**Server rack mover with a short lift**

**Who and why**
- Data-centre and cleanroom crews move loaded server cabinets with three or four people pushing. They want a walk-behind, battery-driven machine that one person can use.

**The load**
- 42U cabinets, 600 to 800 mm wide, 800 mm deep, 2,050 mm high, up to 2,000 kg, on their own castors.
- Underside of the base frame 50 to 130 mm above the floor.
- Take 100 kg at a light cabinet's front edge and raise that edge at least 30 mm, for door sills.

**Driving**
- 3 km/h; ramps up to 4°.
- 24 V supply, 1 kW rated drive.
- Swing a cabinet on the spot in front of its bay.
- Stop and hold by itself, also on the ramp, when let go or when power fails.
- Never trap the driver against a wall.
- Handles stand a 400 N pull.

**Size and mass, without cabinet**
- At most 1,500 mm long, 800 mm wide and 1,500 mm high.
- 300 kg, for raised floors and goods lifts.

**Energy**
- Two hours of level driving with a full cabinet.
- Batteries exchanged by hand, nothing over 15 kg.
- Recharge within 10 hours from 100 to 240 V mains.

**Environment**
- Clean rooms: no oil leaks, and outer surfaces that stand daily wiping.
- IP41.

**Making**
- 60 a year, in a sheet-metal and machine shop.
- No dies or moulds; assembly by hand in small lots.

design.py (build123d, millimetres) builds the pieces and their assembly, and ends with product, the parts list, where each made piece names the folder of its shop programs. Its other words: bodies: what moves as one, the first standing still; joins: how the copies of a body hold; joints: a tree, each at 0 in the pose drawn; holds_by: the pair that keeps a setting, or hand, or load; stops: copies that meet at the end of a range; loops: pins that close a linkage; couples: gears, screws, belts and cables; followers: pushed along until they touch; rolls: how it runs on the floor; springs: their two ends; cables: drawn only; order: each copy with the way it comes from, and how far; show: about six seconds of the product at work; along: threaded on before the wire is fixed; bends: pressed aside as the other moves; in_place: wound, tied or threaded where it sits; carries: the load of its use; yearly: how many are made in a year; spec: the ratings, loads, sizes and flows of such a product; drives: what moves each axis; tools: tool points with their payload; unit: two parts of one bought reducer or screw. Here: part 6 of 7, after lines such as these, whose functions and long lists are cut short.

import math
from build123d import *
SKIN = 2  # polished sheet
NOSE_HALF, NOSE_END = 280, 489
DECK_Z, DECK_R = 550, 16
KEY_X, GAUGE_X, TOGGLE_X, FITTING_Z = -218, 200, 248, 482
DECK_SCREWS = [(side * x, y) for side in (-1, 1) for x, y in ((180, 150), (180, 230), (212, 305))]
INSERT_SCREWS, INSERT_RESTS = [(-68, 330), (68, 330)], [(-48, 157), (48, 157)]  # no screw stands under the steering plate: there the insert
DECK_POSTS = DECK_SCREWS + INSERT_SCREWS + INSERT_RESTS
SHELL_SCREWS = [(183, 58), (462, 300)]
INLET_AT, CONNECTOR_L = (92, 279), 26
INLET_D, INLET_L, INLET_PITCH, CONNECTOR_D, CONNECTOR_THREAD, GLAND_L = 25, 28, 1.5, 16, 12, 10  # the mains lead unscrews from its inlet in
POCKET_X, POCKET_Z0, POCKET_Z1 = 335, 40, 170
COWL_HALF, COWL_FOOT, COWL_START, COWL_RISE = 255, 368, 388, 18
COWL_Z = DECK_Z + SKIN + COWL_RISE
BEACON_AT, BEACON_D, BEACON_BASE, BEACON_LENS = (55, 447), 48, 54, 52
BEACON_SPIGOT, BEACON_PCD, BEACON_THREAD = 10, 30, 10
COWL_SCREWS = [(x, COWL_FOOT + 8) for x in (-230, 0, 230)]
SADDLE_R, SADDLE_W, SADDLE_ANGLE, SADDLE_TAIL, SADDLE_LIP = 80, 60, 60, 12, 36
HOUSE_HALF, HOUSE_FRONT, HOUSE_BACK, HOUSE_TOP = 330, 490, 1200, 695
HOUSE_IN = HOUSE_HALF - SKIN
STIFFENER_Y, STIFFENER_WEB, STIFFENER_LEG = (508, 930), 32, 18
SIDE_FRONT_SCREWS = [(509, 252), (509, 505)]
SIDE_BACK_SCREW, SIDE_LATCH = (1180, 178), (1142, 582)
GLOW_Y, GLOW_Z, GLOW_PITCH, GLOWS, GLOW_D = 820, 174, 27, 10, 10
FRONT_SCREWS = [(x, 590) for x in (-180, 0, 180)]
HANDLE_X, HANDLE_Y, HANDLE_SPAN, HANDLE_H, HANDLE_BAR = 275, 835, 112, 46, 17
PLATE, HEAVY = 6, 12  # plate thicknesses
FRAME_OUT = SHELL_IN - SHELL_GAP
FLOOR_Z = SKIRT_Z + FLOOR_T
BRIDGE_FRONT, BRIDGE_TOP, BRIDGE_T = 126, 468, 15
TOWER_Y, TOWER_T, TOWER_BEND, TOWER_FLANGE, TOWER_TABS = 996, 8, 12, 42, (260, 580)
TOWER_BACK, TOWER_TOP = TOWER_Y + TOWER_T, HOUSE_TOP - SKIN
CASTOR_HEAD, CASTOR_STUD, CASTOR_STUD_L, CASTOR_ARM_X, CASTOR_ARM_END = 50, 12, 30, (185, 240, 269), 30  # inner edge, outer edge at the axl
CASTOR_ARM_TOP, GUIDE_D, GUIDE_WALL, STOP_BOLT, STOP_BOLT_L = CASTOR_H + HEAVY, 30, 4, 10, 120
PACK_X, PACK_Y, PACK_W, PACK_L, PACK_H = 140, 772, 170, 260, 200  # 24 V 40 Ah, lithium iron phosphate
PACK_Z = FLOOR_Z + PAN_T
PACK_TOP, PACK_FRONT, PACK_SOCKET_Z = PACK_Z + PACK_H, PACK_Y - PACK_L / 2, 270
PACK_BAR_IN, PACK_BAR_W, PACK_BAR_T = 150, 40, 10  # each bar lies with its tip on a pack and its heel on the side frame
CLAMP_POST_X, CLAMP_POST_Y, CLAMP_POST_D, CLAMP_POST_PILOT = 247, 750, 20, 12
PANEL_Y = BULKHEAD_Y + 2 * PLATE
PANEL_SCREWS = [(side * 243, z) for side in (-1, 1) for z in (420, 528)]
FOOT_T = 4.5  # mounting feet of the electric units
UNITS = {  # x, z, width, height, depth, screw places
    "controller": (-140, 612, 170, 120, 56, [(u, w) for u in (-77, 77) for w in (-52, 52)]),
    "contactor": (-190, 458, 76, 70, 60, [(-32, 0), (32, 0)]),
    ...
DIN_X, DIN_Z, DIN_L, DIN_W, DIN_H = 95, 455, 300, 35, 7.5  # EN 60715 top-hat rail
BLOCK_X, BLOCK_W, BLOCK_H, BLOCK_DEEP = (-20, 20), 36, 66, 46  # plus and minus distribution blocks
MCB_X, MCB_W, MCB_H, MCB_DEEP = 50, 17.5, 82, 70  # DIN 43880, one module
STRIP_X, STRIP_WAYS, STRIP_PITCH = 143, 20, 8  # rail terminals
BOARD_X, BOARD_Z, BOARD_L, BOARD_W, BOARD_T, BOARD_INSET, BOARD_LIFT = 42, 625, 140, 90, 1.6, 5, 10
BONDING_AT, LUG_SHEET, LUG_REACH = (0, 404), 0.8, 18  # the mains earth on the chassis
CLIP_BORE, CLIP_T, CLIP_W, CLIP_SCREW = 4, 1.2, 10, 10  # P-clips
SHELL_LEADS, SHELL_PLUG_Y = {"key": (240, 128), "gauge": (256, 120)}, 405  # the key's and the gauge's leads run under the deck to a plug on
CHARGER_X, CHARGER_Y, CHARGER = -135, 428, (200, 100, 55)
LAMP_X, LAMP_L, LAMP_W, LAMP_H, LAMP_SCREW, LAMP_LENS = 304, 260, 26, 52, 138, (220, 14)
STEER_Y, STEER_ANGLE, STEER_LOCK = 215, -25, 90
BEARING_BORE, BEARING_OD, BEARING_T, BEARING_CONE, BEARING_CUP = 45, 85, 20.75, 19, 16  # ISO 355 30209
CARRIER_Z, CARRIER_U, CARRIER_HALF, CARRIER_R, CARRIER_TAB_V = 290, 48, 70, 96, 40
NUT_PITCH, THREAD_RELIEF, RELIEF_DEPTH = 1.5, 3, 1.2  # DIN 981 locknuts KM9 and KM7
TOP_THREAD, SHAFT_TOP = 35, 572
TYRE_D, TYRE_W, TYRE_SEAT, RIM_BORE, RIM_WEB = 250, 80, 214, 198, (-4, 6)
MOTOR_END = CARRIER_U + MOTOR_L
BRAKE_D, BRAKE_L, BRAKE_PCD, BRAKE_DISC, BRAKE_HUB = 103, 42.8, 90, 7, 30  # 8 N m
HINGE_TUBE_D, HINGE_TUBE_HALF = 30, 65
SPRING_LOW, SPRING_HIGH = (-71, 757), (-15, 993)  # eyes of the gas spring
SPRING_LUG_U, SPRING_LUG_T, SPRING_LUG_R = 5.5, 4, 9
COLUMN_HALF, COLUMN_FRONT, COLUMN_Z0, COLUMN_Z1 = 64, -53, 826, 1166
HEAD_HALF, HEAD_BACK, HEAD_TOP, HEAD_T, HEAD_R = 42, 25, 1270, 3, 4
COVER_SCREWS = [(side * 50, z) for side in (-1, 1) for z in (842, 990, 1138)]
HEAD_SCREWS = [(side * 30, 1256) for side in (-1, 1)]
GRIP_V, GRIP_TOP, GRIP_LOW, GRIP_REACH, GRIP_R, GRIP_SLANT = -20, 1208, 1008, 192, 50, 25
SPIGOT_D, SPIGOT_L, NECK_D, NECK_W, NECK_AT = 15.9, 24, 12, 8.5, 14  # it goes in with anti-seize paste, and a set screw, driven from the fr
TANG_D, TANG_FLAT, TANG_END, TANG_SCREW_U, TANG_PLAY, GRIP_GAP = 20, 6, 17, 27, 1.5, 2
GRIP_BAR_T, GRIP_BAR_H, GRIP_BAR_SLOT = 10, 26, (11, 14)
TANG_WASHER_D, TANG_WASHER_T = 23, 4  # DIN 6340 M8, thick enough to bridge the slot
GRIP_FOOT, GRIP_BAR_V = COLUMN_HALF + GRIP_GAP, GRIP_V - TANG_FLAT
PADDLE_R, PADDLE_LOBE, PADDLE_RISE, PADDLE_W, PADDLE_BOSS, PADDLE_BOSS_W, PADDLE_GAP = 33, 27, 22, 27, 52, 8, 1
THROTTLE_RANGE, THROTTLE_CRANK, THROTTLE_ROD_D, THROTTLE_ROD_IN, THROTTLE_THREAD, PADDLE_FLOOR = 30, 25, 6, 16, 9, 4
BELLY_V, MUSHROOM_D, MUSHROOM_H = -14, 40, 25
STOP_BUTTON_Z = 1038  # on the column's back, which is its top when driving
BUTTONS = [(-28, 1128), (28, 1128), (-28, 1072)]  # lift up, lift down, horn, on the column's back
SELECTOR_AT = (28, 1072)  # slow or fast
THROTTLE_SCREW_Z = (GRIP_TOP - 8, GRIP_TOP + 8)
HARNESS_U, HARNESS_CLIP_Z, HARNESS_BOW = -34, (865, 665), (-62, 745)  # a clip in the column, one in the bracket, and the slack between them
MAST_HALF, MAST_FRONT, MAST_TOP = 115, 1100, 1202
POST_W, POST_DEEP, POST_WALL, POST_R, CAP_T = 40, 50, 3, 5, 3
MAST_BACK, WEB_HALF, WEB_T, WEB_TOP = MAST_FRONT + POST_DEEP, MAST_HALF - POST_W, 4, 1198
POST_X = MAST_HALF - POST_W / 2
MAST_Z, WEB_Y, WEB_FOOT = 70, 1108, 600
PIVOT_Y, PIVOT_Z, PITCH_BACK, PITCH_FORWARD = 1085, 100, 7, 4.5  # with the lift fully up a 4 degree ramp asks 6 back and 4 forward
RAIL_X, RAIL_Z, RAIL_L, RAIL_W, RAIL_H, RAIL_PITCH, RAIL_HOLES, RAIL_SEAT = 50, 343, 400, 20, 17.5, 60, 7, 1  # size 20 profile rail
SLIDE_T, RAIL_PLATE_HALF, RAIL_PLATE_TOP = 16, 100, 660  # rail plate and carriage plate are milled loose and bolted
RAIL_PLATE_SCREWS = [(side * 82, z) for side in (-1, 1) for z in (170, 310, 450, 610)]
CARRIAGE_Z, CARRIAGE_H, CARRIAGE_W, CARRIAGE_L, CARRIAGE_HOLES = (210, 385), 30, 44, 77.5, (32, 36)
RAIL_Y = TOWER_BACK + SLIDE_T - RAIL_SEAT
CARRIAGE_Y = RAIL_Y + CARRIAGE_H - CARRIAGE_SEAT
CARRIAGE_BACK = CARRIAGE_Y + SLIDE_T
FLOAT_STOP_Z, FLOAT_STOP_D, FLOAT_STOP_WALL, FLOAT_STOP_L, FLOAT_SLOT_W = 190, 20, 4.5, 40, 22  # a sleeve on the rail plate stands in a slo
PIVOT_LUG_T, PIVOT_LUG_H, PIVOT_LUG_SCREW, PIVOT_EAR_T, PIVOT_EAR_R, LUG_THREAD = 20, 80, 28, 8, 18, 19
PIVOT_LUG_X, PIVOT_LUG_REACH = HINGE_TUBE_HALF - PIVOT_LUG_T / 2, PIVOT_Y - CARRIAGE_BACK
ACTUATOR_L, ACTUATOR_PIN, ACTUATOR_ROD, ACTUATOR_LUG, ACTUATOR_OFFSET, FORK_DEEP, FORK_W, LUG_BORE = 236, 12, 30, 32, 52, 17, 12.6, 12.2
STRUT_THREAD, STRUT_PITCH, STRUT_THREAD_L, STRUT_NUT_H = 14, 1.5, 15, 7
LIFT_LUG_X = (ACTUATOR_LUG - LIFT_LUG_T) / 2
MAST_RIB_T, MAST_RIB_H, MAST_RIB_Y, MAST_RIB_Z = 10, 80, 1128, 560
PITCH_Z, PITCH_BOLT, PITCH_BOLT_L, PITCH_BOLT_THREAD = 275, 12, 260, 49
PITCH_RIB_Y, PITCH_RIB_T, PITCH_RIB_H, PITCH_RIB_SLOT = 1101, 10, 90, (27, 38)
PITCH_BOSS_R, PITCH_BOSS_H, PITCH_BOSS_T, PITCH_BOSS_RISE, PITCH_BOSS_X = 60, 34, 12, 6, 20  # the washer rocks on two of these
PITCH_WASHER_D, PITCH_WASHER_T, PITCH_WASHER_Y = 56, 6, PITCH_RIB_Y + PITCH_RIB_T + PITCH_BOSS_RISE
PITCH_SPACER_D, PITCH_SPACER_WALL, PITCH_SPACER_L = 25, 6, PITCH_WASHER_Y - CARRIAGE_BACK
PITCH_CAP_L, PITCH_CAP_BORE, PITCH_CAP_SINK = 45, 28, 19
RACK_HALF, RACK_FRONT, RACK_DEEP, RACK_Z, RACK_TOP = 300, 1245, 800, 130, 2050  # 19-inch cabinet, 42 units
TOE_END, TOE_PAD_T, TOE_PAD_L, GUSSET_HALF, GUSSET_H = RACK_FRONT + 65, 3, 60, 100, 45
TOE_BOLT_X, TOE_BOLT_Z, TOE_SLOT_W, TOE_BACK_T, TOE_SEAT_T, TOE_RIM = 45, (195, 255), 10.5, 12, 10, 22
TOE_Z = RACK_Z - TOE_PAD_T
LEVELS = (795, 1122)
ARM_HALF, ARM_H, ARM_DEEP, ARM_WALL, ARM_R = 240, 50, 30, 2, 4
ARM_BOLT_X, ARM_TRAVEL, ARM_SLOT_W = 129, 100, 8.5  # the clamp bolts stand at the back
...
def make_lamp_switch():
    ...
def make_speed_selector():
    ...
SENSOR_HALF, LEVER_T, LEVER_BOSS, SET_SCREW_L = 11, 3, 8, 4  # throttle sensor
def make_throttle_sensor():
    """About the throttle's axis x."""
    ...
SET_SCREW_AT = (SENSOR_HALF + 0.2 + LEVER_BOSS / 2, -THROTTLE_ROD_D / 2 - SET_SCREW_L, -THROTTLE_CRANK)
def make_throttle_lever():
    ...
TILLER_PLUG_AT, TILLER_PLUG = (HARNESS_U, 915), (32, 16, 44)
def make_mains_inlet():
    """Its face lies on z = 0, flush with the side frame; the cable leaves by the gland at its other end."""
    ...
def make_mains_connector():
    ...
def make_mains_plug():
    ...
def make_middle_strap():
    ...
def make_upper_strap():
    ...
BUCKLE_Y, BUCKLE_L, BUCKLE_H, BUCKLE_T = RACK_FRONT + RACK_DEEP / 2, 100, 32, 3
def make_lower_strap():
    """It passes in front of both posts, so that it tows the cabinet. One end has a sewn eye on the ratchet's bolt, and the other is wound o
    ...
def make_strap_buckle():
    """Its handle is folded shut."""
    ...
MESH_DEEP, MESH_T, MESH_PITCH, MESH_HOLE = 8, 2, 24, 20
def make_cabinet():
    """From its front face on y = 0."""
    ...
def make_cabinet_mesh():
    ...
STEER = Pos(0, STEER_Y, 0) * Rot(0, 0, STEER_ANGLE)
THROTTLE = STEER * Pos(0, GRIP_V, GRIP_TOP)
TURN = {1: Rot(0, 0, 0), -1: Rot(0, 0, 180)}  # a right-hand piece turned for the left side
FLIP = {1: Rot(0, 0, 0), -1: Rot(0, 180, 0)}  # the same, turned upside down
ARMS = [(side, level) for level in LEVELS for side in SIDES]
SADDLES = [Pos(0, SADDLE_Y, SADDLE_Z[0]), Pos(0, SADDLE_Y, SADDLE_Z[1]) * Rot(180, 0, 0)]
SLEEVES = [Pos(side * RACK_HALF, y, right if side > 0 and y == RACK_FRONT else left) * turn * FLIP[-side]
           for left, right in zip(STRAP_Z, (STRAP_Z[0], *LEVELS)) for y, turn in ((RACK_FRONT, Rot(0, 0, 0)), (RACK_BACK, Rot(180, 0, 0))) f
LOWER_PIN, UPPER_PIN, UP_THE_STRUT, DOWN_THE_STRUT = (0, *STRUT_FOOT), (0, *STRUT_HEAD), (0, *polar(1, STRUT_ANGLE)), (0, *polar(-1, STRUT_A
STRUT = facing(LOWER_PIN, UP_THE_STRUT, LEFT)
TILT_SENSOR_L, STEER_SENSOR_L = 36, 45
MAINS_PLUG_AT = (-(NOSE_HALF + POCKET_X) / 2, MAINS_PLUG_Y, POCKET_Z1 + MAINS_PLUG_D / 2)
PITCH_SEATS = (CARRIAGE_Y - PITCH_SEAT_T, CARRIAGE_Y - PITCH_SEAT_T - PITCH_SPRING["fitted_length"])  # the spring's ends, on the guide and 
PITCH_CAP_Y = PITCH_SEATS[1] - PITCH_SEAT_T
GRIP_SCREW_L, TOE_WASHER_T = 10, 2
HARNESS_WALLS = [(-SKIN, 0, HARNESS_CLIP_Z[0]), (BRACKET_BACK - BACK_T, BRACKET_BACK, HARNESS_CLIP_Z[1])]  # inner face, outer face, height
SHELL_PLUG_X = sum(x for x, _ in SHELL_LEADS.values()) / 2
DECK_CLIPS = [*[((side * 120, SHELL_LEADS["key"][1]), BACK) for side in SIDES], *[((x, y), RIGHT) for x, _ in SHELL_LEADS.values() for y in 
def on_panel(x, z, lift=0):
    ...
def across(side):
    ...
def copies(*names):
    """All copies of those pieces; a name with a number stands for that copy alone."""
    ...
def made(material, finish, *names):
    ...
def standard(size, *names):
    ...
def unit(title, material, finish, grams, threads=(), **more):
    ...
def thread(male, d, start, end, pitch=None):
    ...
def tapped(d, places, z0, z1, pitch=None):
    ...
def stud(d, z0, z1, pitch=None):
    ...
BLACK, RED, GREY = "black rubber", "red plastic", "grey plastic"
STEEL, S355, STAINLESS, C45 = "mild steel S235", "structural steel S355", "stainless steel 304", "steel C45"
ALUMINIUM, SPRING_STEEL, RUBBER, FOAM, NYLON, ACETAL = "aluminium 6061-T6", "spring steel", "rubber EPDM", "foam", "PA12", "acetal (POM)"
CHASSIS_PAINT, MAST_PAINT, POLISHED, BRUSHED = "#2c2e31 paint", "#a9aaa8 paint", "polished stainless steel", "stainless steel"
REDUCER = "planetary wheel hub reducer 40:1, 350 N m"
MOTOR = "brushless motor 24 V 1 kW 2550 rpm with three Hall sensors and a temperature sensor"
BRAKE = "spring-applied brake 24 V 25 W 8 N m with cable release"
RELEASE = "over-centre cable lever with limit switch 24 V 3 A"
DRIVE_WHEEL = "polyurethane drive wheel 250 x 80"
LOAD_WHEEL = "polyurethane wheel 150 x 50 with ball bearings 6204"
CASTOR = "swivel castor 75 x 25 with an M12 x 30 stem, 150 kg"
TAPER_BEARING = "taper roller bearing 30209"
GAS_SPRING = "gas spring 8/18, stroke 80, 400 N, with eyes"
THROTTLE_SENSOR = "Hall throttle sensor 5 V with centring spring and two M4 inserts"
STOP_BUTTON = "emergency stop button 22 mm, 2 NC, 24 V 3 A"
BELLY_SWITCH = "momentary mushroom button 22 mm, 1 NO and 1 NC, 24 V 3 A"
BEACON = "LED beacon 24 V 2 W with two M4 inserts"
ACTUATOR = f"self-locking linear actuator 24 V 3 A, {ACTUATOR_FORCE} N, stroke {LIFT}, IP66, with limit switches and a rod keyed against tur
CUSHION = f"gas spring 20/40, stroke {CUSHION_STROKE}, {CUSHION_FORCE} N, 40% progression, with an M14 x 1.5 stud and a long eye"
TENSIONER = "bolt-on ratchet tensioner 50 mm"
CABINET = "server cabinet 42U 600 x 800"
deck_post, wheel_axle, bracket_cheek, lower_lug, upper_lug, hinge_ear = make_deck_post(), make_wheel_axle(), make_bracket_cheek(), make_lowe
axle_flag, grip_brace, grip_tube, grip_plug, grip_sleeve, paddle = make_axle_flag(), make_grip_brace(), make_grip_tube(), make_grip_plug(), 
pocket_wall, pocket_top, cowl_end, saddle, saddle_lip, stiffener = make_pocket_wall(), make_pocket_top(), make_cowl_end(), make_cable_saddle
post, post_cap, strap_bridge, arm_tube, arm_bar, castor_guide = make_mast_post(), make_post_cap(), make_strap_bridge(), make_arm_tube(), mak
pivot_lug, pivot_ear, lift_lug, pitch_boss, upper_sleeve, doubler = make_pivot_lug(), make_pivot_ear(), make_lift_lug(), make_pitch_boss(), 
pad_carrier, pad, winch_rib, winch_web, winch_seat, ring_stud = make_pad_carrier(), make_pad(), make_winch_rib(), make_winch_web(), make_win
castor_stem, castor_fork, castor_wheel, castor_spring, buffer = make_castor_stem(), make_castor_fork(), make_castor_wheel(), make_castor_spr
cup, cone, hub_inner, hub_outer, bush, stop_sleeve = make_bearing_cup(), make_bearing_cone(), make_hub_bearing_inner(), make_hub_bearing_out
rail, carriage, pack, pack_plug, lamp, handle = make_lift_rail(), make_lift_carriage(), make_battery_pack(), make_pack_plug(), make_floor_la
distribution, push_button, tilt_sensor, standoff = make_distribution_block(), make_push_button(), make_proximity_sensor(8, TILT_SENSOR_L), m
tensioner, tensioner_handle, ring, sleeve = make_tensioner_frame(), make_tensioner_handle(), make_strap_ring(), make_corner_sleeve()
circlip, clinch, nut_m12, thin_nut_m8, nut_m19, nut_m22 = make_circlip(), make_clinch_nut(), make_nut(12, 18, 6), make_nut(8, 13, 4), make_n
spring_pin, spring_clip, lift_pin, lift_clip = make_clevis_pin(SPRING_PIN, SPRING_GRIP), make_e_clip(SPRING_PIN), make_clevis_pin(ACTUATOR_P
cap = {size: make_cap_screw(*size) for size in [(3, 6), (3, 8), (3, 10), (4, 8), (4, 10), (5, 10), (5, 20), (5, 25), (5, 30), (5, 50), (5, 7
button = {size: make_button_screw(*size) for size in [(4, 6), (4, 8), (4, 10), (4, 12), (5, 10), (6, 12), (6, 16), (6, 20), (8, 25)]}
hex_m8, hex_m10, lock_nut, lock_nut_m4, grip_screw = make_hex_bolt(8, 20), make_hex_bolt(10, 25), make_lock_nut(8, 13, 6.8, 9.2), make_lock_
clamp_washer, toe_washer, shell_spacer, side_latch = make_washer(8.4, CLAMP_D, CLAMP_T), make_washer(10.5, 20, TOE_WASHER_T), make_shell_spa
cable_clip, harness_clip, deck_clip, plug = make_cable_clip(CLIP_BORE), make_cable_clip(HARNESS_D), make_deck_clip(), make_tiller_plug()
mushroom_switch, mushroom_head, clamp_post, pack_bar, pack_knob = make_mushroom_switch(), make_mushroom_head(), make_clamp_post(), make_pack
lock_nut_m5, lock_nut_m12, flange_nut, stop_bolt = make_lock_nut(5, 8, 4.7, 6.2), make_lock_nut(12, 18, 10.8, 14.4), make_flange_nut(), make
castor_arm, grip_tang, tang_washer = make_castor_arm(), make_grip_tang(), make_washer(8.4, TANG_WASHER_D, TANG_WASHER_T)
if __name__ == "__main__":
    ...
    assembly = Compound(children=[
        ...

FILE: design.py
        *[STEER * Pos(side * (SPRING_LUG_U + SPRING_LUG_T / 2), *SPRING_HIGH) * upper_lug for side in SIDES],  # Upper spring lug
        STEER * Pos(0, 0, COLUMN_Z1) * make_shoulder_plate(),  # Shoulder plate-1
        STEER * make_head_shell(),  # Head shell-1
        STEER * make_head_top(),  # Head top-1
        *[STEER * Pos(0, GRIP_V, 0) * TURN[side] * grip_brace for side in SIDES],  # Grip brace
        *[STEER * Pos(0, GRIP_V, 0) * TURN[side] * grip_tube for side in SIDES],  # Grip tube
        *[STEER * Pos(0, GRIP_V, 0) * TURN[side] * grip_sleeve for side in SIDES],  # Grip sleeve
        *[STEER * Pos(0, GRIP_V, 0) * TURN[side] * upper_sleeve for side in SIDES],  # Upper grip sleeve
        *[STEER * facing((side * HEAD_HALF, GRIP_V, GRIP_TOP), across(side)) * grip_plug for side in SIDES],  # Grip plug
        *[STEER * facing((side * (HEAD_HALF - HEAD_T), GRIP_V, GRIP_TOP), across(-side), FRONT) * doubler for side in SIDES],  # Grip doubler
        *[STEER * facing((side * (HEAD_HALF - NECK_AT), GRIP_V - NECK_D / 2 - GRIP_SCREW_L, GRIP_TOP), FRONT) * grip_screw for side in SIDES],  # Grip screw
        STEER * Pos(0, GRIP_BAR_V, GRIP_LOW) * make_grip_bar(),  # Grip bar-1
        *[STEER * facing((side * GRIP_FOOT, GRIP_V, GRIP_LOW), across(side), FRONT) * grip_tang for side in SIDES],  # Grip tang
        *[STEER * facing((side * TANG_SCREW_U, GRIP_BAR_V - GRIP_BAR_T, GRIP_LOW), FRONT) * tang_washer for side in SIDES],  # Tang washer
        *[STEER * facing((side * TANG_SCREW_U, GRIP_BAR_V - GRIP_BAR_T - TANG_WASHER_T, GRIP_LOW), FRONT) * button[8, 25] for side in SIDES],  # Tang screw
        *[THROTTLE * TURN[side] * facing((HEAD_HALF + PADDLE_GAP, 0, 0), RIGHT, BACK) * paddle for side in SIDES],  # Paddle
        THROTTLE * facing((0, 0, -THROTTLE_CRANK), RIGHT) * make_throttle_rod(),  # Throttle rod-1
        THROTTLE * make_throttle_sensor(),  # Throttle sensor-1
        THROTTLE * make_throttle_lever(),  # Throttle lever-1
        THROTTLE * facing(SET_SCREW_AT, FRONT) * make_set_screw(3, SET_SCREW_L),  # Lever screw-1
        *[THROTTLE * facing((side * (THROTTLE_ROD_HALF + PADDLE_FLOOR), 0, -THROTTLE_CRANK), across(side)) * cap[3, 10] for side in SIDES],  # Paddle screw
        *[STEER * facing((0, HEAD_BACK, z), BACK) * button[4, 10] for z in THROTTLE_SCREW_Z],  # Throttle screw
        STEER * facing((0, 0, STOP_BUTTON_Z), BACK) * mushroom_switch,  # Stop button-1
        STEER * facing((0, 0, STOP_BUTTON_Z), BACK) * mushroom_head,  # Stop button head-1
        STEER * Pos(0, BELLY_V, HEAD_TOP) * mushroom_switch,  # Belly switch-1
        STEER * Pos(0, BELLY_V, HEAD_TOP) * mushroom_head,  # Belly button-1
        STEER * facing((0, BELLY_V, HEAD_TOP - SKIN), DOWN) * nut_m22,  # Switch nut-1
        STEER * facing((SELECTOR_AT[0], 0, SELECTOR_AT[1]), BACK) * make_speed_selector(),  # Speed selector-1
        STEER * facing((SELECTOR_AT[0], -SKIN, SELECTOR_AT[1]), FRONT) * nut_m22,  # Switch nut-2
        STEER * facing((0, -SKIN, STOP_BUTTON_Z), FRONT) * nut_m22,  # Switch nut-3
        *[STEER * facing((u, 0, z), BACK) * push_button for u, z in BUTTONS],  # Push button
        *[STEER * facing((u, -SKIN, z), FRONT) * nut_m19 for u, z in BUTTONS],  # Button nut
        STEER * Pos(TILLER_PLUG_AT[0], -SKIN, TILLER_PLUG_AT[1]) * plug,  # Tiller plug-1
        *[STEER * facing((HARNESS_U, inner, z), FRONT, LEFT) * harness_clip for inner, _, z in HARNESS_WALLS],  # Harness clip
        *[STEER * facing((HARNESS_U - CLIP_SCREW, outer, z), BACK) * button[4, 12] for _, outer, z in HARNESS_WALLS],  # Harness screw
        *[STEER * facing((HARNESS_U - CLIP_SCREW, inner - 2 * CLIP_T, z), FRONT) * lock_nut_m4 for inner, _, z in HARNESS_WALLS],  # Harness nut
        *[STEER * facing((u, COLUMN_FRONT + SKIN, z), BACK) * clinch for u, z in COVER_SCREWS + HEAD_SCREWS],  # Tiller clinch nut
        STEER * Pos(0, COLUMN_FRONT, 0) * make_face_cover(),  # Face cover-1
        STEER * Pos(0, COLUMN_FRONT, 0) * make_head_cover(),  # Head cover-1
        *[STEER * facing((u, COLUMN_FRONT - SKIN, z), FRONT) * button[4, 8] for u, z in COVER_SCREWS + HEAD_SCREWS],  # Face screw

        make_nose_panel(),  # Nose panel-1
        Pos(SKIN / 2 - NOSE_HALF, 0, 0) * make_left_nose_side(),  # Left nose side-1
        Pos(NOSE_HALF - SKIN / 2, 0, 0) * make_right_nose_side(),  # Right nose side-1
        *[Pos(side * NOSE_HALF, 0, POCKET_Z0 + POCKET_H / 2) * FLIP[side] * pocket_wall for side in SIDES],  # Pocket wall
        *[Pos(side * NOSE_HALF, 0, POCKET_Z1 - SKIN / 2) * FLIP[side] * pocket_top for side in SIDES],  # Pocket top
        make_cowl(),  # Cowl-1
        *[Pos(side * (COWL_HALF + SKIN / 2), 0, 0) * cowl_end for side in SIDES],  # Cowl end
        *[Pos(-NOSE_HALF - SADDLE_W / 2, 0, 0) * place * saddle for place in SADDLES],  # Cable saddle
        *[Pos(-NOSE_HALF - SADDLE_W - SKIN / 2, 0, 0) * place * saddle_lip for place in SADDLES],  # Saddle lip
        Pos(0, 0, DECK_Z) * make_deck_insert(),  # Deck insert-1
        Pos(0, STEER_Y, DECK_Z) * make_deck_seal(),  # Deck seal-1
        *[Pos(x, y, DECK_Z) * button[5, 10] for x, y in DECK_SCREWS],  # Deck screw
        *[Pos(x, y, DECK_Z) * button[5, 10] for x, y in INSERT_SCREWS],  # Insert screw
        *[facing((x, y, DECK_Z - SKIN), DOWN, way) * deck_clip for (x, y), way in DECK_CLIPS],  # Deck clip
        facing((SHELL_PLUG_X, SHELL_PLUG_Y, BRIDGE_TOP), BACK, RIGHT) * plug,  # Shell plug-1
        *[facing((side * FRAME_OUT, y, z), across(side)) * shell_spacer for side in SIDES for y, z in SHELL_SCREWS],  # Shell spacer
        *[facing((side * NOSE_HALF, y, z), across(side)) * button[5, 10] for side in SIDES for y, z in SHELL_SCREWS],  # Shell screw
        SLOPE.location * Pos(KEY_X, 0, 0) * make_key_switch(),  # Key switch-1
        SLOPE.location * facing((KEY_X, 0, -SKIN), DOWN) * nut_m22,  # Switch nut-4
        SLOPE.location * Pos(GAUGE_X, 0, 0) * make_battery_gauge(),  # Battery gauge-1
        SLOPE.location * facing((GAUGE_X, 0, -SKIN), DOWN) * make_ring_nut(52, 64, 8),  # Gauge nut-1
        SLOPE.location * Pos(TOGGLE_X, 0, 0) * make_lamp_switch(),  # Lamp switch-1
        SLOPE.location * facing((TOGGLE_X, 0, -SKIN), DOWN) * nut_m12,  # Lamp switch nut-1
        Pos(*BEACON_AT, COWL_Z) * make_beacon_base(),  # Beacon base-1
        Pos(*BEACON_AT, COWL_Z + BEACON_BASE) * make_beacon_lens(),  # Beacon lens-1
        *[Pos(*BEACON_AT, 0) * facing((x, y, COWL_Z - SKIN), DOWN) * button[4, 10] for x, y in BEACON_BOLTS],  # Beacon screw
        *[facing((x, y, DECK_Z - SKIN), DOWN) * clinch for x, y in COWL_SCREWS],  # Deck clinch nut
        *[Pos(x, y, DECK_Z + SKIN) * button[4, 6] for x, y in COWL_SCREWS],  # Cowl screw
        facing((-FRAME_OUT, *INLET_AT), LEFT) * make_mains_inlet(),  # Mains inlet-1
        facing((-FRAME_OUT, *INLET_AT), LEFT) * make_mains_connector(),  # Mains connector-1
        facing(MAINS_PLUG_AT, BACK, RIGHT) * make_mains_plug(),  # Mains plug-1

        make_housing_front(),  # Housing front-1
        Pos(-HOUSE_HALF, 0, 0) * make_left_housing_side(),  # Left housing side-1
        Pos(HOUSE_HALF, 0, 0) * make_right_housing_side(),  # Right housing side-1
        make_housing_back(),  # Housing back-1
        Pos(0, 0, LID_Z) * make_mast_apron(),  # Mast apron-1
        *[facing((side * (HOUSE_IN - SKIN), y, z), across(-side)) * clinch for side in SIDES for y, z in SIDE_FRONT_SCREWS],  # Front clinch nut
        *[facing((side * (HOUSE_IN - SKIN), y, z), across(-side)) * clinch for side in SIDES for y, z in SIDE_BACK_NUTS],  # Back clinch nut
        *[facing((x, HOUSE_FRONT, z), FRONT) * button[4, 6] for x, z in FRONT_SCREWS],  # Front screw
        *[Pos(x, y, HOUSE_TOP) * button[4, 10] for x, y in TOP_SCREWS],  # Top screw
        *[facing((side * HOUSE_HALF, y, z), across(side)) * button[4, 8] for side in SIDES for y, z in SIDE_SCREWS],  # Side screw
        *[facing((side * HOUSE_HALF, *SIDE_LATCH), across(side), UP) * side_latch for side in SIDES],  # Side latch
        make_lid(),  # Lid-1
        *[Pos(0, y, LID_Z) * stiffener for y in STIFFENER_Y],  # Lid stiffener
        *[Pos(side * HANDLE_X, HANDLE_Y, HOUSE_TOP) * handle for side in SIDES],  # Lid handle
        *[facing((x, y, LID_Z), DOWN) * button[6, 12] for x, y in HANDLE_BOLTS],  # Handle screw

        Pos(0, PANEL_Y, 0) * make_electrics_plate(),  # Electrics plate-1
        *[on_panel(x, z) * cap[6, 12] for x, z in PANEL_SCREWS],  # Panel screw
        on_panel(*UNITS["controller"][:2]) * make_controller(),  # Controller-1
        on_panel(*UNITS["contactor"][:2]) * make_contactor(),  # Contactor-1
        on_panel(*UNITS["breaker"][:2]) * make_breaker(),  # Breaker-1
        on_panel(*UNITS["converter"][:2]) * make_converter(),  # Converter-1
        on_panel(*UNITS["sounder"][:2]) * make_sounder(),  # Sounder-1
        *[on_panel(x, z, FOOT_T) * cap[4, 10] for x, z in UNIT_BOLTS],  # Unit screw
        on_panel(DIN_X, DIN_Z) * make_din_rail(),  # Terminal rail-1
        *[on_panel(x, z, 1) * button[4, 6] for x, z in DIN_BOLTS],  # Terminal rail screw
        *[on_panel(x, DIN_Z) * distribution for x in BLOCK_X],  # Distribution block
        on_panel(MCB_X, DIN_Z) * make_control_breaker(),  # Control breaker-1
        on_panel(STRIP_X, DIN_Z) * make_terminal_strip(),  # Terminal strip-1
        *[on_panel(x, z) * standoff for x, z in BOARD_BOLTS],  # Standoff
        on_panel(BOARD_X, BOARD_Z, BOARD_LIFT) * make_interface_board(),  # Interface board-1
        *[on_panel(x, z, BOARD_LIFT + BOARD_T) * cap[3, 6] for x, z in BOARD_BOLTS],  # Board screw
        Pos(CHARGER_X, CHARGER_Y, BRIDGE_TOP) * make_charger(),  # Charger-1
        *[Pos(x, y, BRIDGE_TOP + FOOT_T) * cap[4, 10] for x, y in CHARGER_BOLTS],  # Charger screw
        Pos(*BONDING_AT, BRIDGE_TOP) * make_ring_terminal(),  # Bonding lug-1
        Pos(*BONDING_AT, BRIDGE_TOP + LUG_SHEET) * cap[5, 10],  # Bonding screw-1
        *[facing((x, y, BRIDGE_TOP - BRIDGE_T), DOWN, LEFT) * cable_clip for x, y in CABLE_CLIPS],  # Cable clip

        *[facing((x, y, BRIDGE_TOP - BRIDGE_T - 2 * CLIP_T), DOWN) * button[4, 8] for x, y in CLIP_BOLTS],  # Clip screw
        *[Pos(side * LAMP_X, GLOW_Y, FLOOR_Z) * lamp for side in SIDES],  # Floor lamp
        *[Pos(x, y, FLOOR_Z + FOOT_T - 0.5) * cap[4, 8] for x, y in LAMP_BOLTS],  # Lamp screw
        *[Pos(side * PACK_X, PACK_Y, PACK_Z) * pack for side in SIDES],  # Battery pack
        *[facing((side * PACK_X, PACK_FRONT - SOCKET_L, PACK_SOCKET_Z), FRONT, RIGHT) * pack_plug for side in SIDES],  # Pack plug
        *[Pos(side * CLAMP_POST_X, CLAMP_POST_Y, PACK_TOP) * TURN[side] * pack_bar for side in SIDES],  # Pack bar
        *[Pos(x, y, PACK_TOP + PACK_BAR_T) * pack_knob for x, y in CLAMP_POSTS],  # Pack knob

        Pos(0, TOWER_BACK, 0) * make_rail_plate(),  # Rail plate-1
        *[facing((x, TOWER_Y, z), FRONT) * cap[8, 20] for x, z in RAIL_PLATE_SCREWS],  # Rail plate screw
        *[facing((side * RAIL_X, RAIL_Y, RAIL_Z), BACK, LEFT) * rail for side in SIDES],  # Lift rail
        *[facing((x, RAIL_Y + RAIL_H - 8.5, z), BACK) * cap[5, 20] for x, z in RAIL_BOLTS],  # Rail screw
        *[facing((x, RAIL_Y, z), BACK, LEFT) * carriage for x, z in CARRIAGES],  # Lift carriage
        *[facing((x, CARRIAGE_BACK, z), BACK) * cap[5, 20] for x, z in CARRIAGE_BOLTS],  # Carriage screw
        facing((0, TOWER_BACK + SLIDE_T + FLOAT_STOP_L / 2, FLOAT_STOP_Z), BACK) * make_float_stop(),  # Float stop-1
        facing((0, TOWER_BACK + SLIDE_T + FLOAT_STOP_L, FLOAT_STOP_Z), BACK) * cap[10, 55],  # Float screw-1
        STRUT * make_actuator_case(),  # Actuator case-1
        STRUT * make_actuator_rod(),  # Actuator rod-1
        STRUT * Pos(0, 0, ACTUATOR_L) * make_nut(STRUT_THREAD, 21, STRUT_NUT_H),  # Strut nut-1
        STRUT * make_cushion_rod(),  # Cushion rod-1
        STRUT * make_cushion_tube(),  # Cushion tube-1
        *[Pos(pin) * facing((-ACTUATOR_GRIP / 2 + 0.2, 0, 0), LEFT) * lift_pin for pin in (LOWER_PIN, UPPER_PIN)],  # Actuator pin
        *[Pos(pin) * facing((ACTUATOR_GRIP / 2 + 0.22, 0, 0), RIGHT, UP) * lift_clip for pin in (LOWER_PIN, UPPER_PIN)],  # Actuator clip
        Pos(0, CARRIAGE_Y, 0) * make_carriage_plate(),  # Carriage plate-1
        *[facing((x, CARRIAGE_BACK, z), BACK) * buffer for x, z in PITCH_BUFFERS],  # Pitch buffer
        *[Pos(side * PIVOT_LUG_X, PIVOT_Y, PIVOT_Z) * pivot_lug for side in SIDES],  # Pivot lug
        *[facing((x, CARRIAGE_Y, z), FRONT) * cap[8, 30] for x, z in PIVOT_LUG_BOLTS],  # Pivot lug screw
        *[facing((side * HINGE_TUBE_HALF, PIVOT_Y, PIVOT_Z), across(side)) * bush for side in SIDES],  # Pivot bush
        facing((0, PIVOT_Y, PIVOT_Z), RIGHT) * make_pivot_pin(),  # Pivot pin-1
        *[facing((side * (PIVOT_GRIP + 0.05), PIVOT_Y, PIVOT_Z), across(side), BACK) * circlip for side in SIDES],  # Pivot circlip
        facing((0, CARRIAGE_Y, PITCH_Z), FRONT) * make_pitch_guide(),  # Pitch guide-1
        facing((0, PITCH_CAP_Y, PITCH_Z), BACK) * make_pitch_cap(),  # Pitch cap-1
        facing((0, PITCH_SEATS[0], PITCH_Z), FRONT) * make_pitch_spring(),  # Pitch spring-1
        facing((0, CARRIAGE_BACK + PITCH_SPACER_L / 2, PITCH_Z), BACK) * make_pitch_spacer(),  # Pitch spacer-1
        facing((0, PITCH_WASHER_Y, PITCH_Z), BACK) * make_pitch_washer(),  # Pitch washer-1
        facing((0, PITCH_WASHER_Y + PITCH_WASHER_T, PITCH_Z), BACK) * make_hex_bolt(PITCH_BOLT, PITCH_BOLT_L),  # Pitch bolt-1
        facing((0, PITCH_CAP_Y + PITCH_CAP_SINK, PITCH_Z), FRONT) * lock_nut_m12,  # Pitch nut-1

        *[Pos(side * POST_X, MAST_FRONT + POST_DEEP / 2, MAST_Z) * post for side in SIDES],  # Mast post
        *[Pos(side * POST_X, MAST_FRONT + POST_DEEP / 2, MAST_TOP) * post_cap for side in SIDES],  # Post cap
        Pos(0, WEB_Y, 0) * make_mast_web(),  # Mast web-1
        Pos(0, MAST_RIB_Y, MAST_RIB_Z) * make_mast_rib(),  # Mast rib-1
        *[Pos(side * LIFT_LUG_X, *STRUT_HEAD) * lift_lug for side in SIDES],  # Lift lug
        Pos(0, PITCH_RIB_Y, PITCH_Z) * make_pitch_rib(),  # Pitch rib-1
        *[Pos(side * PITCH_BOSS_X, PITCH_RIB_Y + PITCH_RIB_T, PITCH_Z) * pitch_boss for side in SIDES],  # Pitch boss
        *[Pos(side * (WEB_HALF - PIVOT_EAR_T / 2), PIVOT_Y, PIVOT_Z) * pivot_ear for side in SIDES],  # Pivot ear
        Pos(0, MAST_BACK, 0) * make_toe_seat(),  # Toe seat-1
        Pos(0, MAST_BACK, 0) * make_toe_back(),  # Toe back-1
        Pos(0, 0, TOE_Z) * make_toe_plate(),  # Toe plate-1
        Pos(0, 0, TOE_Z) * make_toe_gusset(),  # Toe gusset-1
        Pos(0, RACK_FRONT + TOE_PAD_L / 2, TOE_Z) * make_toe_pad(),  # Toe pad-1
        Pos(0, RACK_FRONT, TOE_Z) * make_heel_pad(),  # Heel pad-1
        *[facing((x, MAST_BACK + TOE_BACK_T, z), BACK) * toe_washer for x, z in TOE_BOLTS],  # Toe washer
        *[facing((x, MAST_BACK + TOE_BACK_T + TOE_WASHER_T, z), BACK) * hex_m10 for x, z in TOE_BOLTS],  # Toe bolt
        *[Pos(side * POST_X, MAST_FRONT, STRAP_Z[0]) * strap_bridge for side in SIDES],  # Strap bridge
        *[Pos(0, MAST_BACK + ARM_DEEP / 2, level) * arm_tube for level in LEVELS],  # Arm tube
        *[Pos(0, 0, level + side * (RIB_SPAN - PLATE) / 2) * winch_rib for side, level in ARMS],  # Winch rib
        *[Pos(0, MAST_FRONT, level) * winch_web for level in LEVELS],  # Winch web
        *[Pos(0, MAST_FRONT, level) * winch_seat for level in LEVELS],  # Winch seat
        *[facing((STUD_X, MAST_FRONT, z), FRONT) * ring_stud for z in RING_Z],  # Ring stud
        *[Pos(side * ARM_HALF, BAR_Y, level) * FLIP[side] * arm_bar for side, level in ARMS],  # Arm bar
        *[Pos(side * ARM_HALF, BAR_Y, level) * FLIP[side] * pad_carrier for side, level in ARMS],  # Pad carrier
        Pos(*STRAP_GUIDE_AT, 0) * make_lower_strap_guide(),  # Lower strap guide-1
        Pos(*STRAP_GUIDE_AT, 0) * make_upper_strap_guide(),  # Upper strap guide-1
        *[Pos(side * (ARM_HALF - PAD_BEND - PAD_FACE / 2), RACK_FRONT, level) * pad for side, level in ARMS],  # Pad
        *[facing((side * (ARM_HALF + PAD_CARRIER_T), BAR_Y, level + end * BAR_SCREW), across(side)) * button[6, 20] for side, level in ARMS for end in SIDES],  # Pad screw
        *[facing((side * ARM_BOLT_X, MAST_BACK + ARM_DEEP, level), BACK) * clamp_washer for side, level in ARMS],  # Clamp washer
        *[facing((side * ARM_BOLT_X, MAST_BACK + ARM_DEEP + CLAMP_T, level), BACK) * hex_m8 for side, level in ARMS],  # Clamp bolt
        *[facing((-GUIDE_SCREW_X, MAST_BACK, level + row * ARM_ROW), FRONT) * button[4, 6] for level in LEVELS for row in SIDES],  # Guide screw
        *[Pos(SPOOL_X, SPOOL_Y, level) * tensioner for level in LEVELS],  # Tensioner
        *[Pos(SPOOL_X, SPOOL_Y, level) * tensioner_handle for level in LEVELS],  # Tensioner handle
        *[facing((SEAT_X1 + 4, SEAT_BOLT_Y, level + side * SEAT_BOLT), RIGHT, UP) * hex_m8 for side, level in ARMS],  # Tensioner bolt
        *[facing((SEAT_X1 - SEAT_T, SEAT_BOLT_Y, level + side * SEAT_BOLT), LEFT) * lock_nut for side, level in ARMS],  # Tensioner nut
        *[Pos(RING_X, RING_Y, z) * ring for z in RING_Z],  # Strap ring
        make_lower_strap(),  # Lower strap-1
        make_middle_strap(),  # Middle strap-1
        make_upper_strap(),  # Upper strap-1
        Pos(RACK_HALF + GUARD_T, BUCKLE_Y, STRAP_Z[0]) * make_strap_buckle(),  # Strap buckle-1
        *[place * sleeve for place in SLEEVES],  # Corner sleeve
        Pos(0, RACK_FRONT, 0) * make_cabinet(),  # Cabinet-1
        Pos(0, RACK_FRONT + MESH_DEEP, 0) * make_cabinet_mesh(),  # Cabinet mesh-1
    ])


product = {
    "name": "Walk-behind server rack mover",
    "yearly": 60,
    "pieces": {
        **made(STEEL, CHASSIS_PAINT, "Side frame", "Bulkhead", "Front tie", "Tower", "Wheel lug", "Castor shelf", "Castor guide", "Buffer lug", "Sensor lug", "Pack pan",
               "Clamp post", "Ballast plate", "Pack bar", "Harness hanger"),
        **made(S355, CHASSIS_PAINT, "Floor", "Actuator lug", "Carrier top", "Carrier side", "Castor axle", "Castor arm"),
        "Castor lug": made(S355, CHASSIS_PAINT, "Pivot lug")["Pivot lug"],
        **made(STEEL, MAST_PAINT, "Post cap", "Toe gusset", "Strap bridge", "Winch web", "Ring stud", "Lower strap guide", "Upper strap guide"),
        **made(S355, MAST_PAINT, "Mast post", "Mast web", "Mast rib", "Pitch rib", "Pitch boss", "Winch rib", "Lift lug", "Pivot lug", "Pivot ear", "Toe seat", "Toe back", "Toe plate", "Arm tube", "Winch seat", "Pad carrier"),
        **made(STAINLESS, POLISHED, "Nose panel", "Deck insert", "Left nose side", "Right nose side", "Pocket wall", "Pocket top", "Cowl", "Cowl end", "Cable saddle", "Saddle lip", "Housing front",
               "Left housing side", "Right housing side", "Housing back", "Lid", "Lid stiffener", "Steering plate", "Bracket cheek", "Bracket frame", "Bracket back", "Sensor plate",
               "Lower spring lug", "Upper bracket cover", "Lower bracket cover", "Column", "Hinge ear", "Hinge tube", "Upper spring lug", "Shoulder plate", "Head shell", "Head top",
               "Face cover", "Head cover", "Grip brace", "Grip doubler", "Grip bar"),
        **made(STAINLESS, BRUSHED, "Steering hub", "Stop arm", "Stop rod", "Hinge pin", "Pivot pin", "Pitch spacer", "Pitch washer", "Float stop", "Grip tube", "Grip plug", "Grip tang", "Throttle rod"),
        **made(C45, "blackened steel", "Steering housing", "Steering shaft"),
        **made(STEEL, "blackened steel", "Wheel axle", "Axle flag"),
        **made(SPRING_STEEL, "blackened steel", "Castor spring", "Pitch spring"),
        **made(ALUMINIUM, "aluminium", "Electrics plate", "Rail plate", "Carriage plate", "Pitch cap", "Arm bar"),
        **made(RUBBER, BLACK, "Pad", "Toe pad", "Heel pad", "Mast apron"),
        **made(ACETAL, "black plastic", "Pitch guide", "Cable comb", "Cable clamp", "Steering comb", "Steering clamp"),
        **made(FOAM, BLACK, "Deck seal"),  # closed-cell EPDM with a PTFE skin on its rubbing face
        **made(NYLON, "#1f9fd0 plastic", "Paddle"),
        **made("FR4", "green plastic", "Interface board"),
        "Bridge": {**made(S355, CHASSIS_PAINT, "Bridge")["Bridge"], "threads": tapped(8, DECK_POSTS, 0, -BRIDGE_T)},
        "Deck post": {**made(STAINLESS, BRUSHED, "Deck post")["Deck post"], "threads": stud(8, -DECK_POST_STUD, -2.5)},

        # Screws in the chassis, the drive, the steering, the tiller and the lift go in with medium threadlocker.
        **standard("ISO4762 M3x6", "Board screw"), **standard("ISO4762 M3x8", "Encoder screw"), **standard("ISO4762 M3x10", "Paddle screw"), **standard("ISO4026 M3x4", "Lever screw"),
        **standard("ISO4762 M4x8", "Lamp screw"), **standard("ISO4762 M4x10", "Unit screw", "Charger screw"), **standard("ISO4762 M5x10", "Release screw", "Bonding screw"),
        **standard("ISO4762 M5x20", "Rail screw", "Carriage screw"), **standard("ISO4762 M5x50", "Brake screw", "Steering clamp bolt"), **standard("ISO4762 M6x12", "Panel screw"), **standard("ISO4762 M6x16", "Flag screw"),
        **standard("ISO4762 M6x100", "Motor screw"), **standard("ISO4762 M8x20", "Plate screw", "Rail plate screw"), **standard("ISO4762 M8x25", "Carrier screw"),
        **standard("ISO4762 M8x30", "Housing screw", "Pivot lug screw"), **standard("ISO4762 M10x20", "Wheel screw"), **standard("ISO4762 M10x25", "Spindle screw"),
        **standard("ISO4762 M10x90", "Ballast screw"), **standard("ISO4762 M10x55", "Float screw"), **standard("ISO7040 M12", "Pitch nut", "Castor nut"), **standard("ISO4035 M14x1.5", "Strut nut"),
        **standard("ISO4762 M8x16", "Castor lug screw"), **standard("ISO4017 M10x120", "Castor stop bolt"), **standard("ISO7380 M8x25", "Tang screw"),
        **standard("ISO4762 M5x25", "Cable comb screw"), **standard("ISO4762 M5x30", "Steering comb screw"), **standard("ISO4762 M5x70", "Cable clamp bolt"), **standard("ISO7040 M5", "Cable clamp nut", "Steering clamp nut"),
        **standard("ISO7380 M4x6", "Upper cover screw", "Lower cover screw", "Cheek screw", "Terminal rail screw", "Front screw", "Cowl screw", "Guide screw"),
        **standard("ISO7380 M4x8", "Earth screw", "Face screw", "Side screw", "Clip screw"), **standard("ISO7380 M4x10", "Throttle screw", "Top screw", "Beacon screw"), **standard("ISO7380 M4x12", "Harness screw"),
        **standard("ISO7380 M5x10", "Deck screw", "Insert screw", "Shell screw"), **standard("ISO7380 M6x12", "Handle screw"), **standard("ISO7380 M6x16", "Stop rod screw"), **standard("ISO7380 M6x20", "Pad screw"),
        **standard("ISO4026 M8x10", "Grip screw"), **standard("ISO4017 M8x20", "Clamp bolt", "Tensioner bolt"), **standard("ISO4017 M10x25", "Toe bolt"), **standard("ISO7089 M10", "Toe washer"),
        **standard("ISO10511 M4", "Harness nut"), **standard("ISO7040 M8", "Tensioner nut"), **standard("ISO4035 M8x1", "Tiller sensor nut"), **standard("ISO4035 M12x1", "Steering sensor nut", "Lamp switch nut"),
        **standard("DIN6799 6", "Spring clip"), **standard("DIN6799 9", "Actuator clip"), **standard("ISO2338 10x24", "Reducer dowel"),
        **standard("CLINCH M4", "Tiller clinch nut", "Deck clinch nut", "Front clinch nut", "Back clinch nut"),  # the hardened stainless kind that grips in 304
        **{f"{place} circlip": unit("shaft circlip DIN 471 20 x 1.2, stainless", "stainless spring steel 301", BRUSHED, 1.3, flexible=True) for place in ("Hinge", "Pivot")},
        **{f"{place} bush": unit("flanged polymer bush 20 x 23 x 21.5", "acetal (POM)", "dark grey plastic", 4) for place in ("Hinge", "Pivot", "Castor")},
        "Clamp washer": unit("large washer ISO7093 M8, 24 x 2", STAINLESS, BRUSHED, 6.3),
        "Tang washer": unit("heavy washer DIN 6340 M8, 23 x 4", "steel", "zinc steel", 11),
        "Castor stop nut": unit("flanged lock nut ISO7043 M10", "steel", "zinc steel", 14, tapped(STOP_BOLT, [(0, 0)], 0, 10)),
        "Side latch": unit("wing knob 34 with stud M4 x 8", "PA6", "black plastic", 5, stud(4, 0, -8)),
        "Spring pin": unit("clevis pin 8 x 22.5 with groove", STAINLESS, BRUSHED, 11),
        "Actuator pin": unit("clevis pin 12 x 36 with groove", "steel", "zinc steel", 36),
        "Pitch bolt": unit("hexagon bolt ISO4014 M12 x 260, grade 10.9", "steel", "zinc steel", 245, stud(PITCH_BOLT, PITCH_BOLT_THREAD - PITCH_BOLT_L, -PITCH_BOLT_L)),
        "Reducer diamond pin": unit("hardened diamond locating pin, head 9.9 x 12, shank 6 p6 x 10", "steel", "steel", 6),
        "Steering key": unit("parallel key DIN 6885 A 12 x 8 x 50", "steel", "steel", 36),
        "Bearing nut": unit("shaft locknut KM9 M45 x 1.5, self-locking", "steel", "steel", 120, tapped(BEARING_BORE, [(0, 0)], 0, 10, NUT_PITCH)),
        "Hub nut": unit("shaft locknut KM7 M35 x 1.5, self-locking", "steel", "steel", 70, tapped(TOP_THREAD, [(0, 0)], 0, 8, NUT_PITCH)),
        "Standoff": unit("hexagon standoff M3 x 10, male-female", "brass", "brass", 2, stud(3, 0, -5) + tapped(3, [(0, 0)], BOARD_LIFT, BOARD_LIFT - 6)),
        "Switch nut": unit("panel nut M22 x 1", "PA6", "black plastic", 2, tapped(22, [(0, 0)], 0, 5, 1)),
        "Button nut": unit("panel nut M19 x 1", "brass", "nickel", 3, tapped(19, [(0, 0)], 0, 3, 1)),
        "Gauge nut": unit("panel nut M52 x 1.5", "PA6", "black plastic", 9, tapped(52, [(0, 0)], 0, 8, 1.5)),
        "Shell spacer": unit("bevelled glide washer 5.5 x 20 x 0.9, self-adhesive", "PA6", "white plastic", 0.3),
        "Bonding lug": unit("uninsulated ring terminal M5 for 1.5 mm2, with a serrated ring", "copper", "zinc steel", 1.2),
        "Cable clip": unit("P-clip for a 4 mm cable and an M4 screw", "PA6", "black plastic", 0.6),
        "Harness clip": unit("P-clip for an 8 mm cable and an M4 screw", "PA6", "black plastic", 0.8),
        "Deck clip": unit("self-adhesive clip for a 4 mm cable", "PA6", "black plastic", 0.3),
        "Harness grommet": unit("push-in rubber grommet 20 x 15 for 3 mm plate", "rubber", BLACK, 2.2, flexible=True),

        "Load wheel": unit(LOAD_WHEEL, "cast iron", "dark grey paint", 1750),
        "Load wheel tread": unit(LOAD_WHEEL, "polyurethane", "#3a3a3a rubber", 260),
        "Load wheel bearings": unit(LOAD_WHEEL, "steel", "steel", 260),
        "Castor stem": unit(CASTOR, "steel", "zinc steel", 130, stud(CASTOR_STUD, 0, CASTOR_STUD_L)),
        "Castor fork": unit(CASTOR, "steel", "zinc steel", 210),
        "Castor wheel": unit(CASTOR, "polyurethane", "#3a3a3a rubber", 100),
        **{f"{place} buffer": unit("rubber buffer 25 x 20 M6", "rubber", BLACK, 20, stud(6, 0, -10)) for place in ("Steering", "Pitch")},
        "Stop sleeve": unit("polyurethane buffer sleeve 12 x 20 x 16, 92 Shore A", "TPU", BLACK, 4),
        "Bearing cup": unit(TAPER_BEARING, "bearing steel 100Cr6", "steel", 160),
        "Bearing cone": unit(TAPER_BEARING, "bearing steel 100Cr6", "steel", 320),
        "Steering seal": unit("V-ring seal V-85A", "rubber NBR", BLACK, 16),
        "Gas spring tube": unit(GAS_SPRING, "steel", "black paint", 120),
        "Gas spring rod": unit(GAS_SPRING, "steel", "chrome", 60),
        "Grip sleeve": unit("foam rubber grip sleeve 22 x 3", "foam", BLACK, 19),
        "Upper grip sleeve": unit("foam rubber grip sleeve 22 x 3", "foam", BLACK, 16),

        "Drive tyre": unit(DRIVE_WHEEL, "polyurethane", "#3a3a3a rubber", 1250),
        "Drive rim": unit(DRIVE_WHEEL, "steel", "dark grey paint", 4400),
        "Reducer hub": unit(REDUCER, "steel", "dark grey paint", 5400, tapped(10, WHEEL_BOLTS, RIM_WEB[1], RIM_WEB[1] + 14)),
        "Reducer spindle": unit(REDUCER, "steel", "steel", 5400, tapped(10, SPINDLE_BOLTS, CARRIER_U, SPINDLE_Z) + tapped(6, MOTOR_BOLTS, CARRIER_U, SPINDLE_Z)),
        "Reducer sun": unit(REDUCER, "steel", "steel", 140),
        "Hub bearing inner": unit(REDUCER, "steel", "steel", 170),
        "Hub bearing outer": unit(REDUCER, "steel", "steel", 160),
        "Hub seal": unit(REDUCER, "rubber NBR", BLACK, 45),
        "Motor stator": unit(MOTOR, "steel", "black paint", 5200, tapped(5, BRAKE_BOLTS, MOTOR_END, MOTOR_END - 10)),
        "Motor rotor": unit(MOTOR, "steel", "steel", 1350),
        "Brake coil": unit(BRAKE, "steel", "zinc steel", 1500, tapped(3, ENCODER_BOLTS, BRAKE_L, BRAKE_L - 8)),
        "Brake disc": unit(BRAKE, "steel", "dark grey paint", 160),
        "Brake arm": unit(BRAKE, "steel", "zinc steel", 18),
        "Release base": unit(RELEASE, "aluminium", "aluminium", 75),
        "Release lever": unit(RELEASE, "aluminium", "red paint", 45),
        "Motor encoder": unit("magnetic shaft encoder 5 V, 64 pulses", "PA6", "black plastic", 45),

        "Lift rail": unit("profile rail HGR20 x 400", "steel", "steel", 880),
        "Lift carriage": unit("profile rail carriage HGH20CA", "steel", "steel", 300, tapped(5, grid(CARRIAGE_HOLES), CARRIAGE_H, CARRIAGE_H - 6)),
        "Actuator case": unit(ACTUATOR, "aluminium", "aluminium", 2100),
        "Actuator rod": unit(ACTUATOR, STAINLESS, BRUSHED, 450, tapped(STRUT_THREAD, [(0, 0)], ACTUATOR_L, ACTUATOR_L - STRUT_THREAD_L - 5, STRUT_PITCH)),
        "Cushion rod": unit(CUSHION, "steel", "chrome", 520, stud(STRUT_THREAD, ACTUATOR_L + STRUT_NUT_H, ACTUATOR_L - STRUT_THREAD_L, STRUT_PITCH)),
        "Cushion tube": unit(CUSHION, "steel", "black paint", 1050),
        "Tensioner": unit(TENSIONER, "steel", "zinc steel", 450),
        "Tensioner handle": unit(TENSIONER, "steel", "black paint", 330),
        "Strap ring": unit("delta ring 50 x 6", STAINLESS, BRUSHED, 40),
        "Lower strap": unit("polyester webbing strap 50 mm", "fabric", "#d9c22a fabric", 230),
        "Strap buckle": unit("compact ratchet buckle for 50 mm webbing, lashing capacity 1500 daN", "steel", "zinc steel", 400),
        "Middle strap": unit("polyester webbing strap 50 mm with sewn eye", "fabric", "#d9c22a fabric", 240),
        "Upper strap": unit("polyester webbing strap 50 mm with sewn eye", "fabric", "#d9c22a fabric", 240),
        "Corner sleeve": unit("soft corner protector for 50 mm webbing", "rubber", "#e6e2cf rubber", 35),
        "Cabinet": unit(CABINET, "steel", "#17181a paint", 86000, prop=True),
        "Cabinet mesh": unit(CABINET, "steel", "#0e0e0f paint", 4000, prop=True),

        "Battery pack": unit("lithium iron phosphate battery pack 24 V 40 Ah with protection board, thermistor, 100 A fuse and keyed socket", "ABS", "dark grey plastic", 11000),
        "Pack plug": unit("keyed battery plug 120 A", "PC", RED, 45),
        "Pack knob": unit("star knob 50 with stud M10 x 30", "PA6", "black plastic", 50, stud(10, 0, -30)),
        "Controller": unit("traction controller 24 V 150 A with Hall, encoder and emergency reverse inputs, brake and contactor outputs", "aluminium", "black paint", 1500),
        "Contactor": unit("main contactor 24 V 150 A", "PA6", "black plastic", 450),
        "Breaker": unit("circuit breaker 48 V 125 A", "PA6", "black plastic", 150),
        "Control breaker": unit("miniature circuit breaker 60 V DC 16 A", "PA6", GREY, 110),
        "Converter": unit("DC converter 24 V to 12 V 3 A", "aluminium", "aluminium", 120),
        "Sounder": unit("sound module 12 V 5 W with horn", "ABS", "black plastic", 110),
        "Terminal rail": unit("top-hat rail EN 60715 35 x 7.5", "steel", "zinc steel", 90),
        "Distribution block": unit("rail distribution block 160 A", "PA6", GREY, 160),
        "Terminal strip": unit("rail terminal strip, 20 double-deck ways, 32 A", "PA6", GREY, 260),
        "Charger": unit("sealed lithium battery charger 100-240 V AC to 24 V 10 A, fused on both sides, earthed case", "aluminium", "aluminium", 1400),
        "Mains inlet": unit("mains inlet M25, 250 V 16 A, with cable gland", "PA6", "black plastic", 22, stud(INLET_D, 0, -PLATE, INLET_PITCH) + tapped(CONNECTOR_D, [(0, 0)], 0, -CONNECTOR_THREAD - 2, INLET_PITCH)),
        "Mains connector": unit("screw-locking mains connector 250 V 16 A with cable gland and strain relief", "PA6", "black plastic", 14, stud(CONNECTOR_D, 0, -CONNECTOR_THREAD, INLET_PITCH)),
        "Mains plug": unit("mains plug 250 V 16 A", "PVC", "black plastic", 55),
        "Floor lamp": unit("sealed blue LED lamp 24 V 5 W", "PC", "#2030ff plastic", 240),
        "Earth strap": unit("conductive rubber antistatic strap", "rubber", BLACK, 12),
        "Key switch": unit("key switch 22 mm 24 V 3 A", "zinc", "chrome", 70, stud(22, 0, -THREAD_L, 1)),

        "Battery gauge": unit("battery gauge 52 mm 24 V", "ABS", "black plastic", 90, stud(52, 0, -THREAD_L, 1.5)),
        "Lamp switch": unit("toggle switch 12 mm 24 V 3 A", "brass", "nickel", 18, stud(12, 0, -THREAD_L, 1)),
        "Beacon base": unit(BEACON, "ABS", "black plastic", 70, tapped(4, BEACON_BOLTS, 0, BEACON_THREAD)),
        "Beacon lens": unit(BEACON, "PC", "#b8380c plastic", 25),
        "Stop button": unit(STOP_BUTTON, "PA6", "black plastic", 35, stud(22, 0, -THREAD_L, 1)),
        "Stop button head": unit(STOP_BUTTON, "PA6", "#9c1420 plastic", 12),
        "Belly switch": unit(BELLY_SWITCH, "PA6", "black plastic", 35, stud(22, 0, -THREAD_L, 1)),
        "Belly button": unit(BELLY_SWITCH, "PA6", "#9c1420 plastic", 12),
        "Push button": unit("push button 19 mm 24 V 3 A", STAINLESS, BRUSHED, 22, stud(19, 0, -THREAD_L, 1)),
        "Speed selector": unit("selector switch 22 mm, two positions, 24 V 3 A", "PA6", "black plastic", 35, stud(22, 0, -THREAD_L, 1)),
        "Throttle sensor": unit(THROTTLE_SENSOR, "PA6", "black plastic", 45, [thread(False, 4, (0, HEAD_BACK - HEAD_T - GRIP_V, z - GRIP_TOP), (0, HEAD_BACK - HEAD_T - GRIP_V - 9, z - GRIP_TOP)) for z in THROTTLE_SCREW_Z]),
        "Throttle lever": unit(THROTTLE_SENSOR, "steel", "zinc steel", 14, [thread(False, 3, SET_SCREW_AT, (SET_SCREW_AT[0], -THROTTLE_ROD_D / 2, -THROTTLE_CRANK))]),
        **{f"{place} plug": unit("keyed plug and socket, 16 poles, on an adhesive base", "PA6", GREY, 25) for place in ("Tiller", "Shell")},
        "Tiller sensor": unit("inductive sensor M8 24 V, range 3 mm", "brass", "nickel", 14, stud(8, 0, TILT_SENSOR_L - 4, 1)),
        "Steering sensor": unit("inductive sensor M12 24 V, range 4 mm", "brass", "nickel", 28, stud(12, 0, STEER_SENSOR_L - 4, 1)),
        "Lid handle": unit("bridge handle 112 with brass inserts M6", "PA6", "black plastic", 60, tapped(6, [(0, side * HANDLE_SPAN / 2) for side in SIDES], 0, 12)),
    },
    "bodies": {
        "frame": copies("Side frame"),
        "steer": copies("Bearing cone", "Steering shaft", "Steering seal", "Bearing nut", "Steering key", "Steering hub", "Stop arm", "Hub nut", "Carrier top", "Steering comb", "Carrier side", "Carrier screw",
                        "Harness hanger", "Harness grommet", "Reducer spindle", "Reducer dowel", "Reducer diamond pin", "Hub bearing inner", "Spindle screw", "Motor stator", "Motor screw", "Brake coil", "Brake screw",
                        "Motor encoder", "Encoder screw", "Steering plate", "Plate screw", "Bracket cheek", "Bracket frame", "Bracket back", "Sensor plate", "Lower spring lug", "Upper bracket cover",
                        "Lower bracket cover", "Upper cover screw", "Lower cover screw", "Cheek screw", "Stop rod", "Stop sleeve", "Stop rod screw", "Tiller sensor", "Tiller sensor nut", "Hinge pin", "Hinge circlip",
                        "Spring pin-1", "Spring clip-1", "Harness clip-2", "Harness screw-2", "Harness nut-2", "Steering clamp", "Steering comb screw", "Steering clamp bolt", "Steering clamp nut"),
        "drive wheel": copies("Drive tyre", "Drive rim", "Wheel screw", "Reducer hub", "Hub bearing outer", "Hub seal"),
        "rotor": copies("Motor rotor", "Reducer sun", "Brake disc"),
        "brake arm": copies("Brake arm"),
        "release lever": copies("Release lever"),
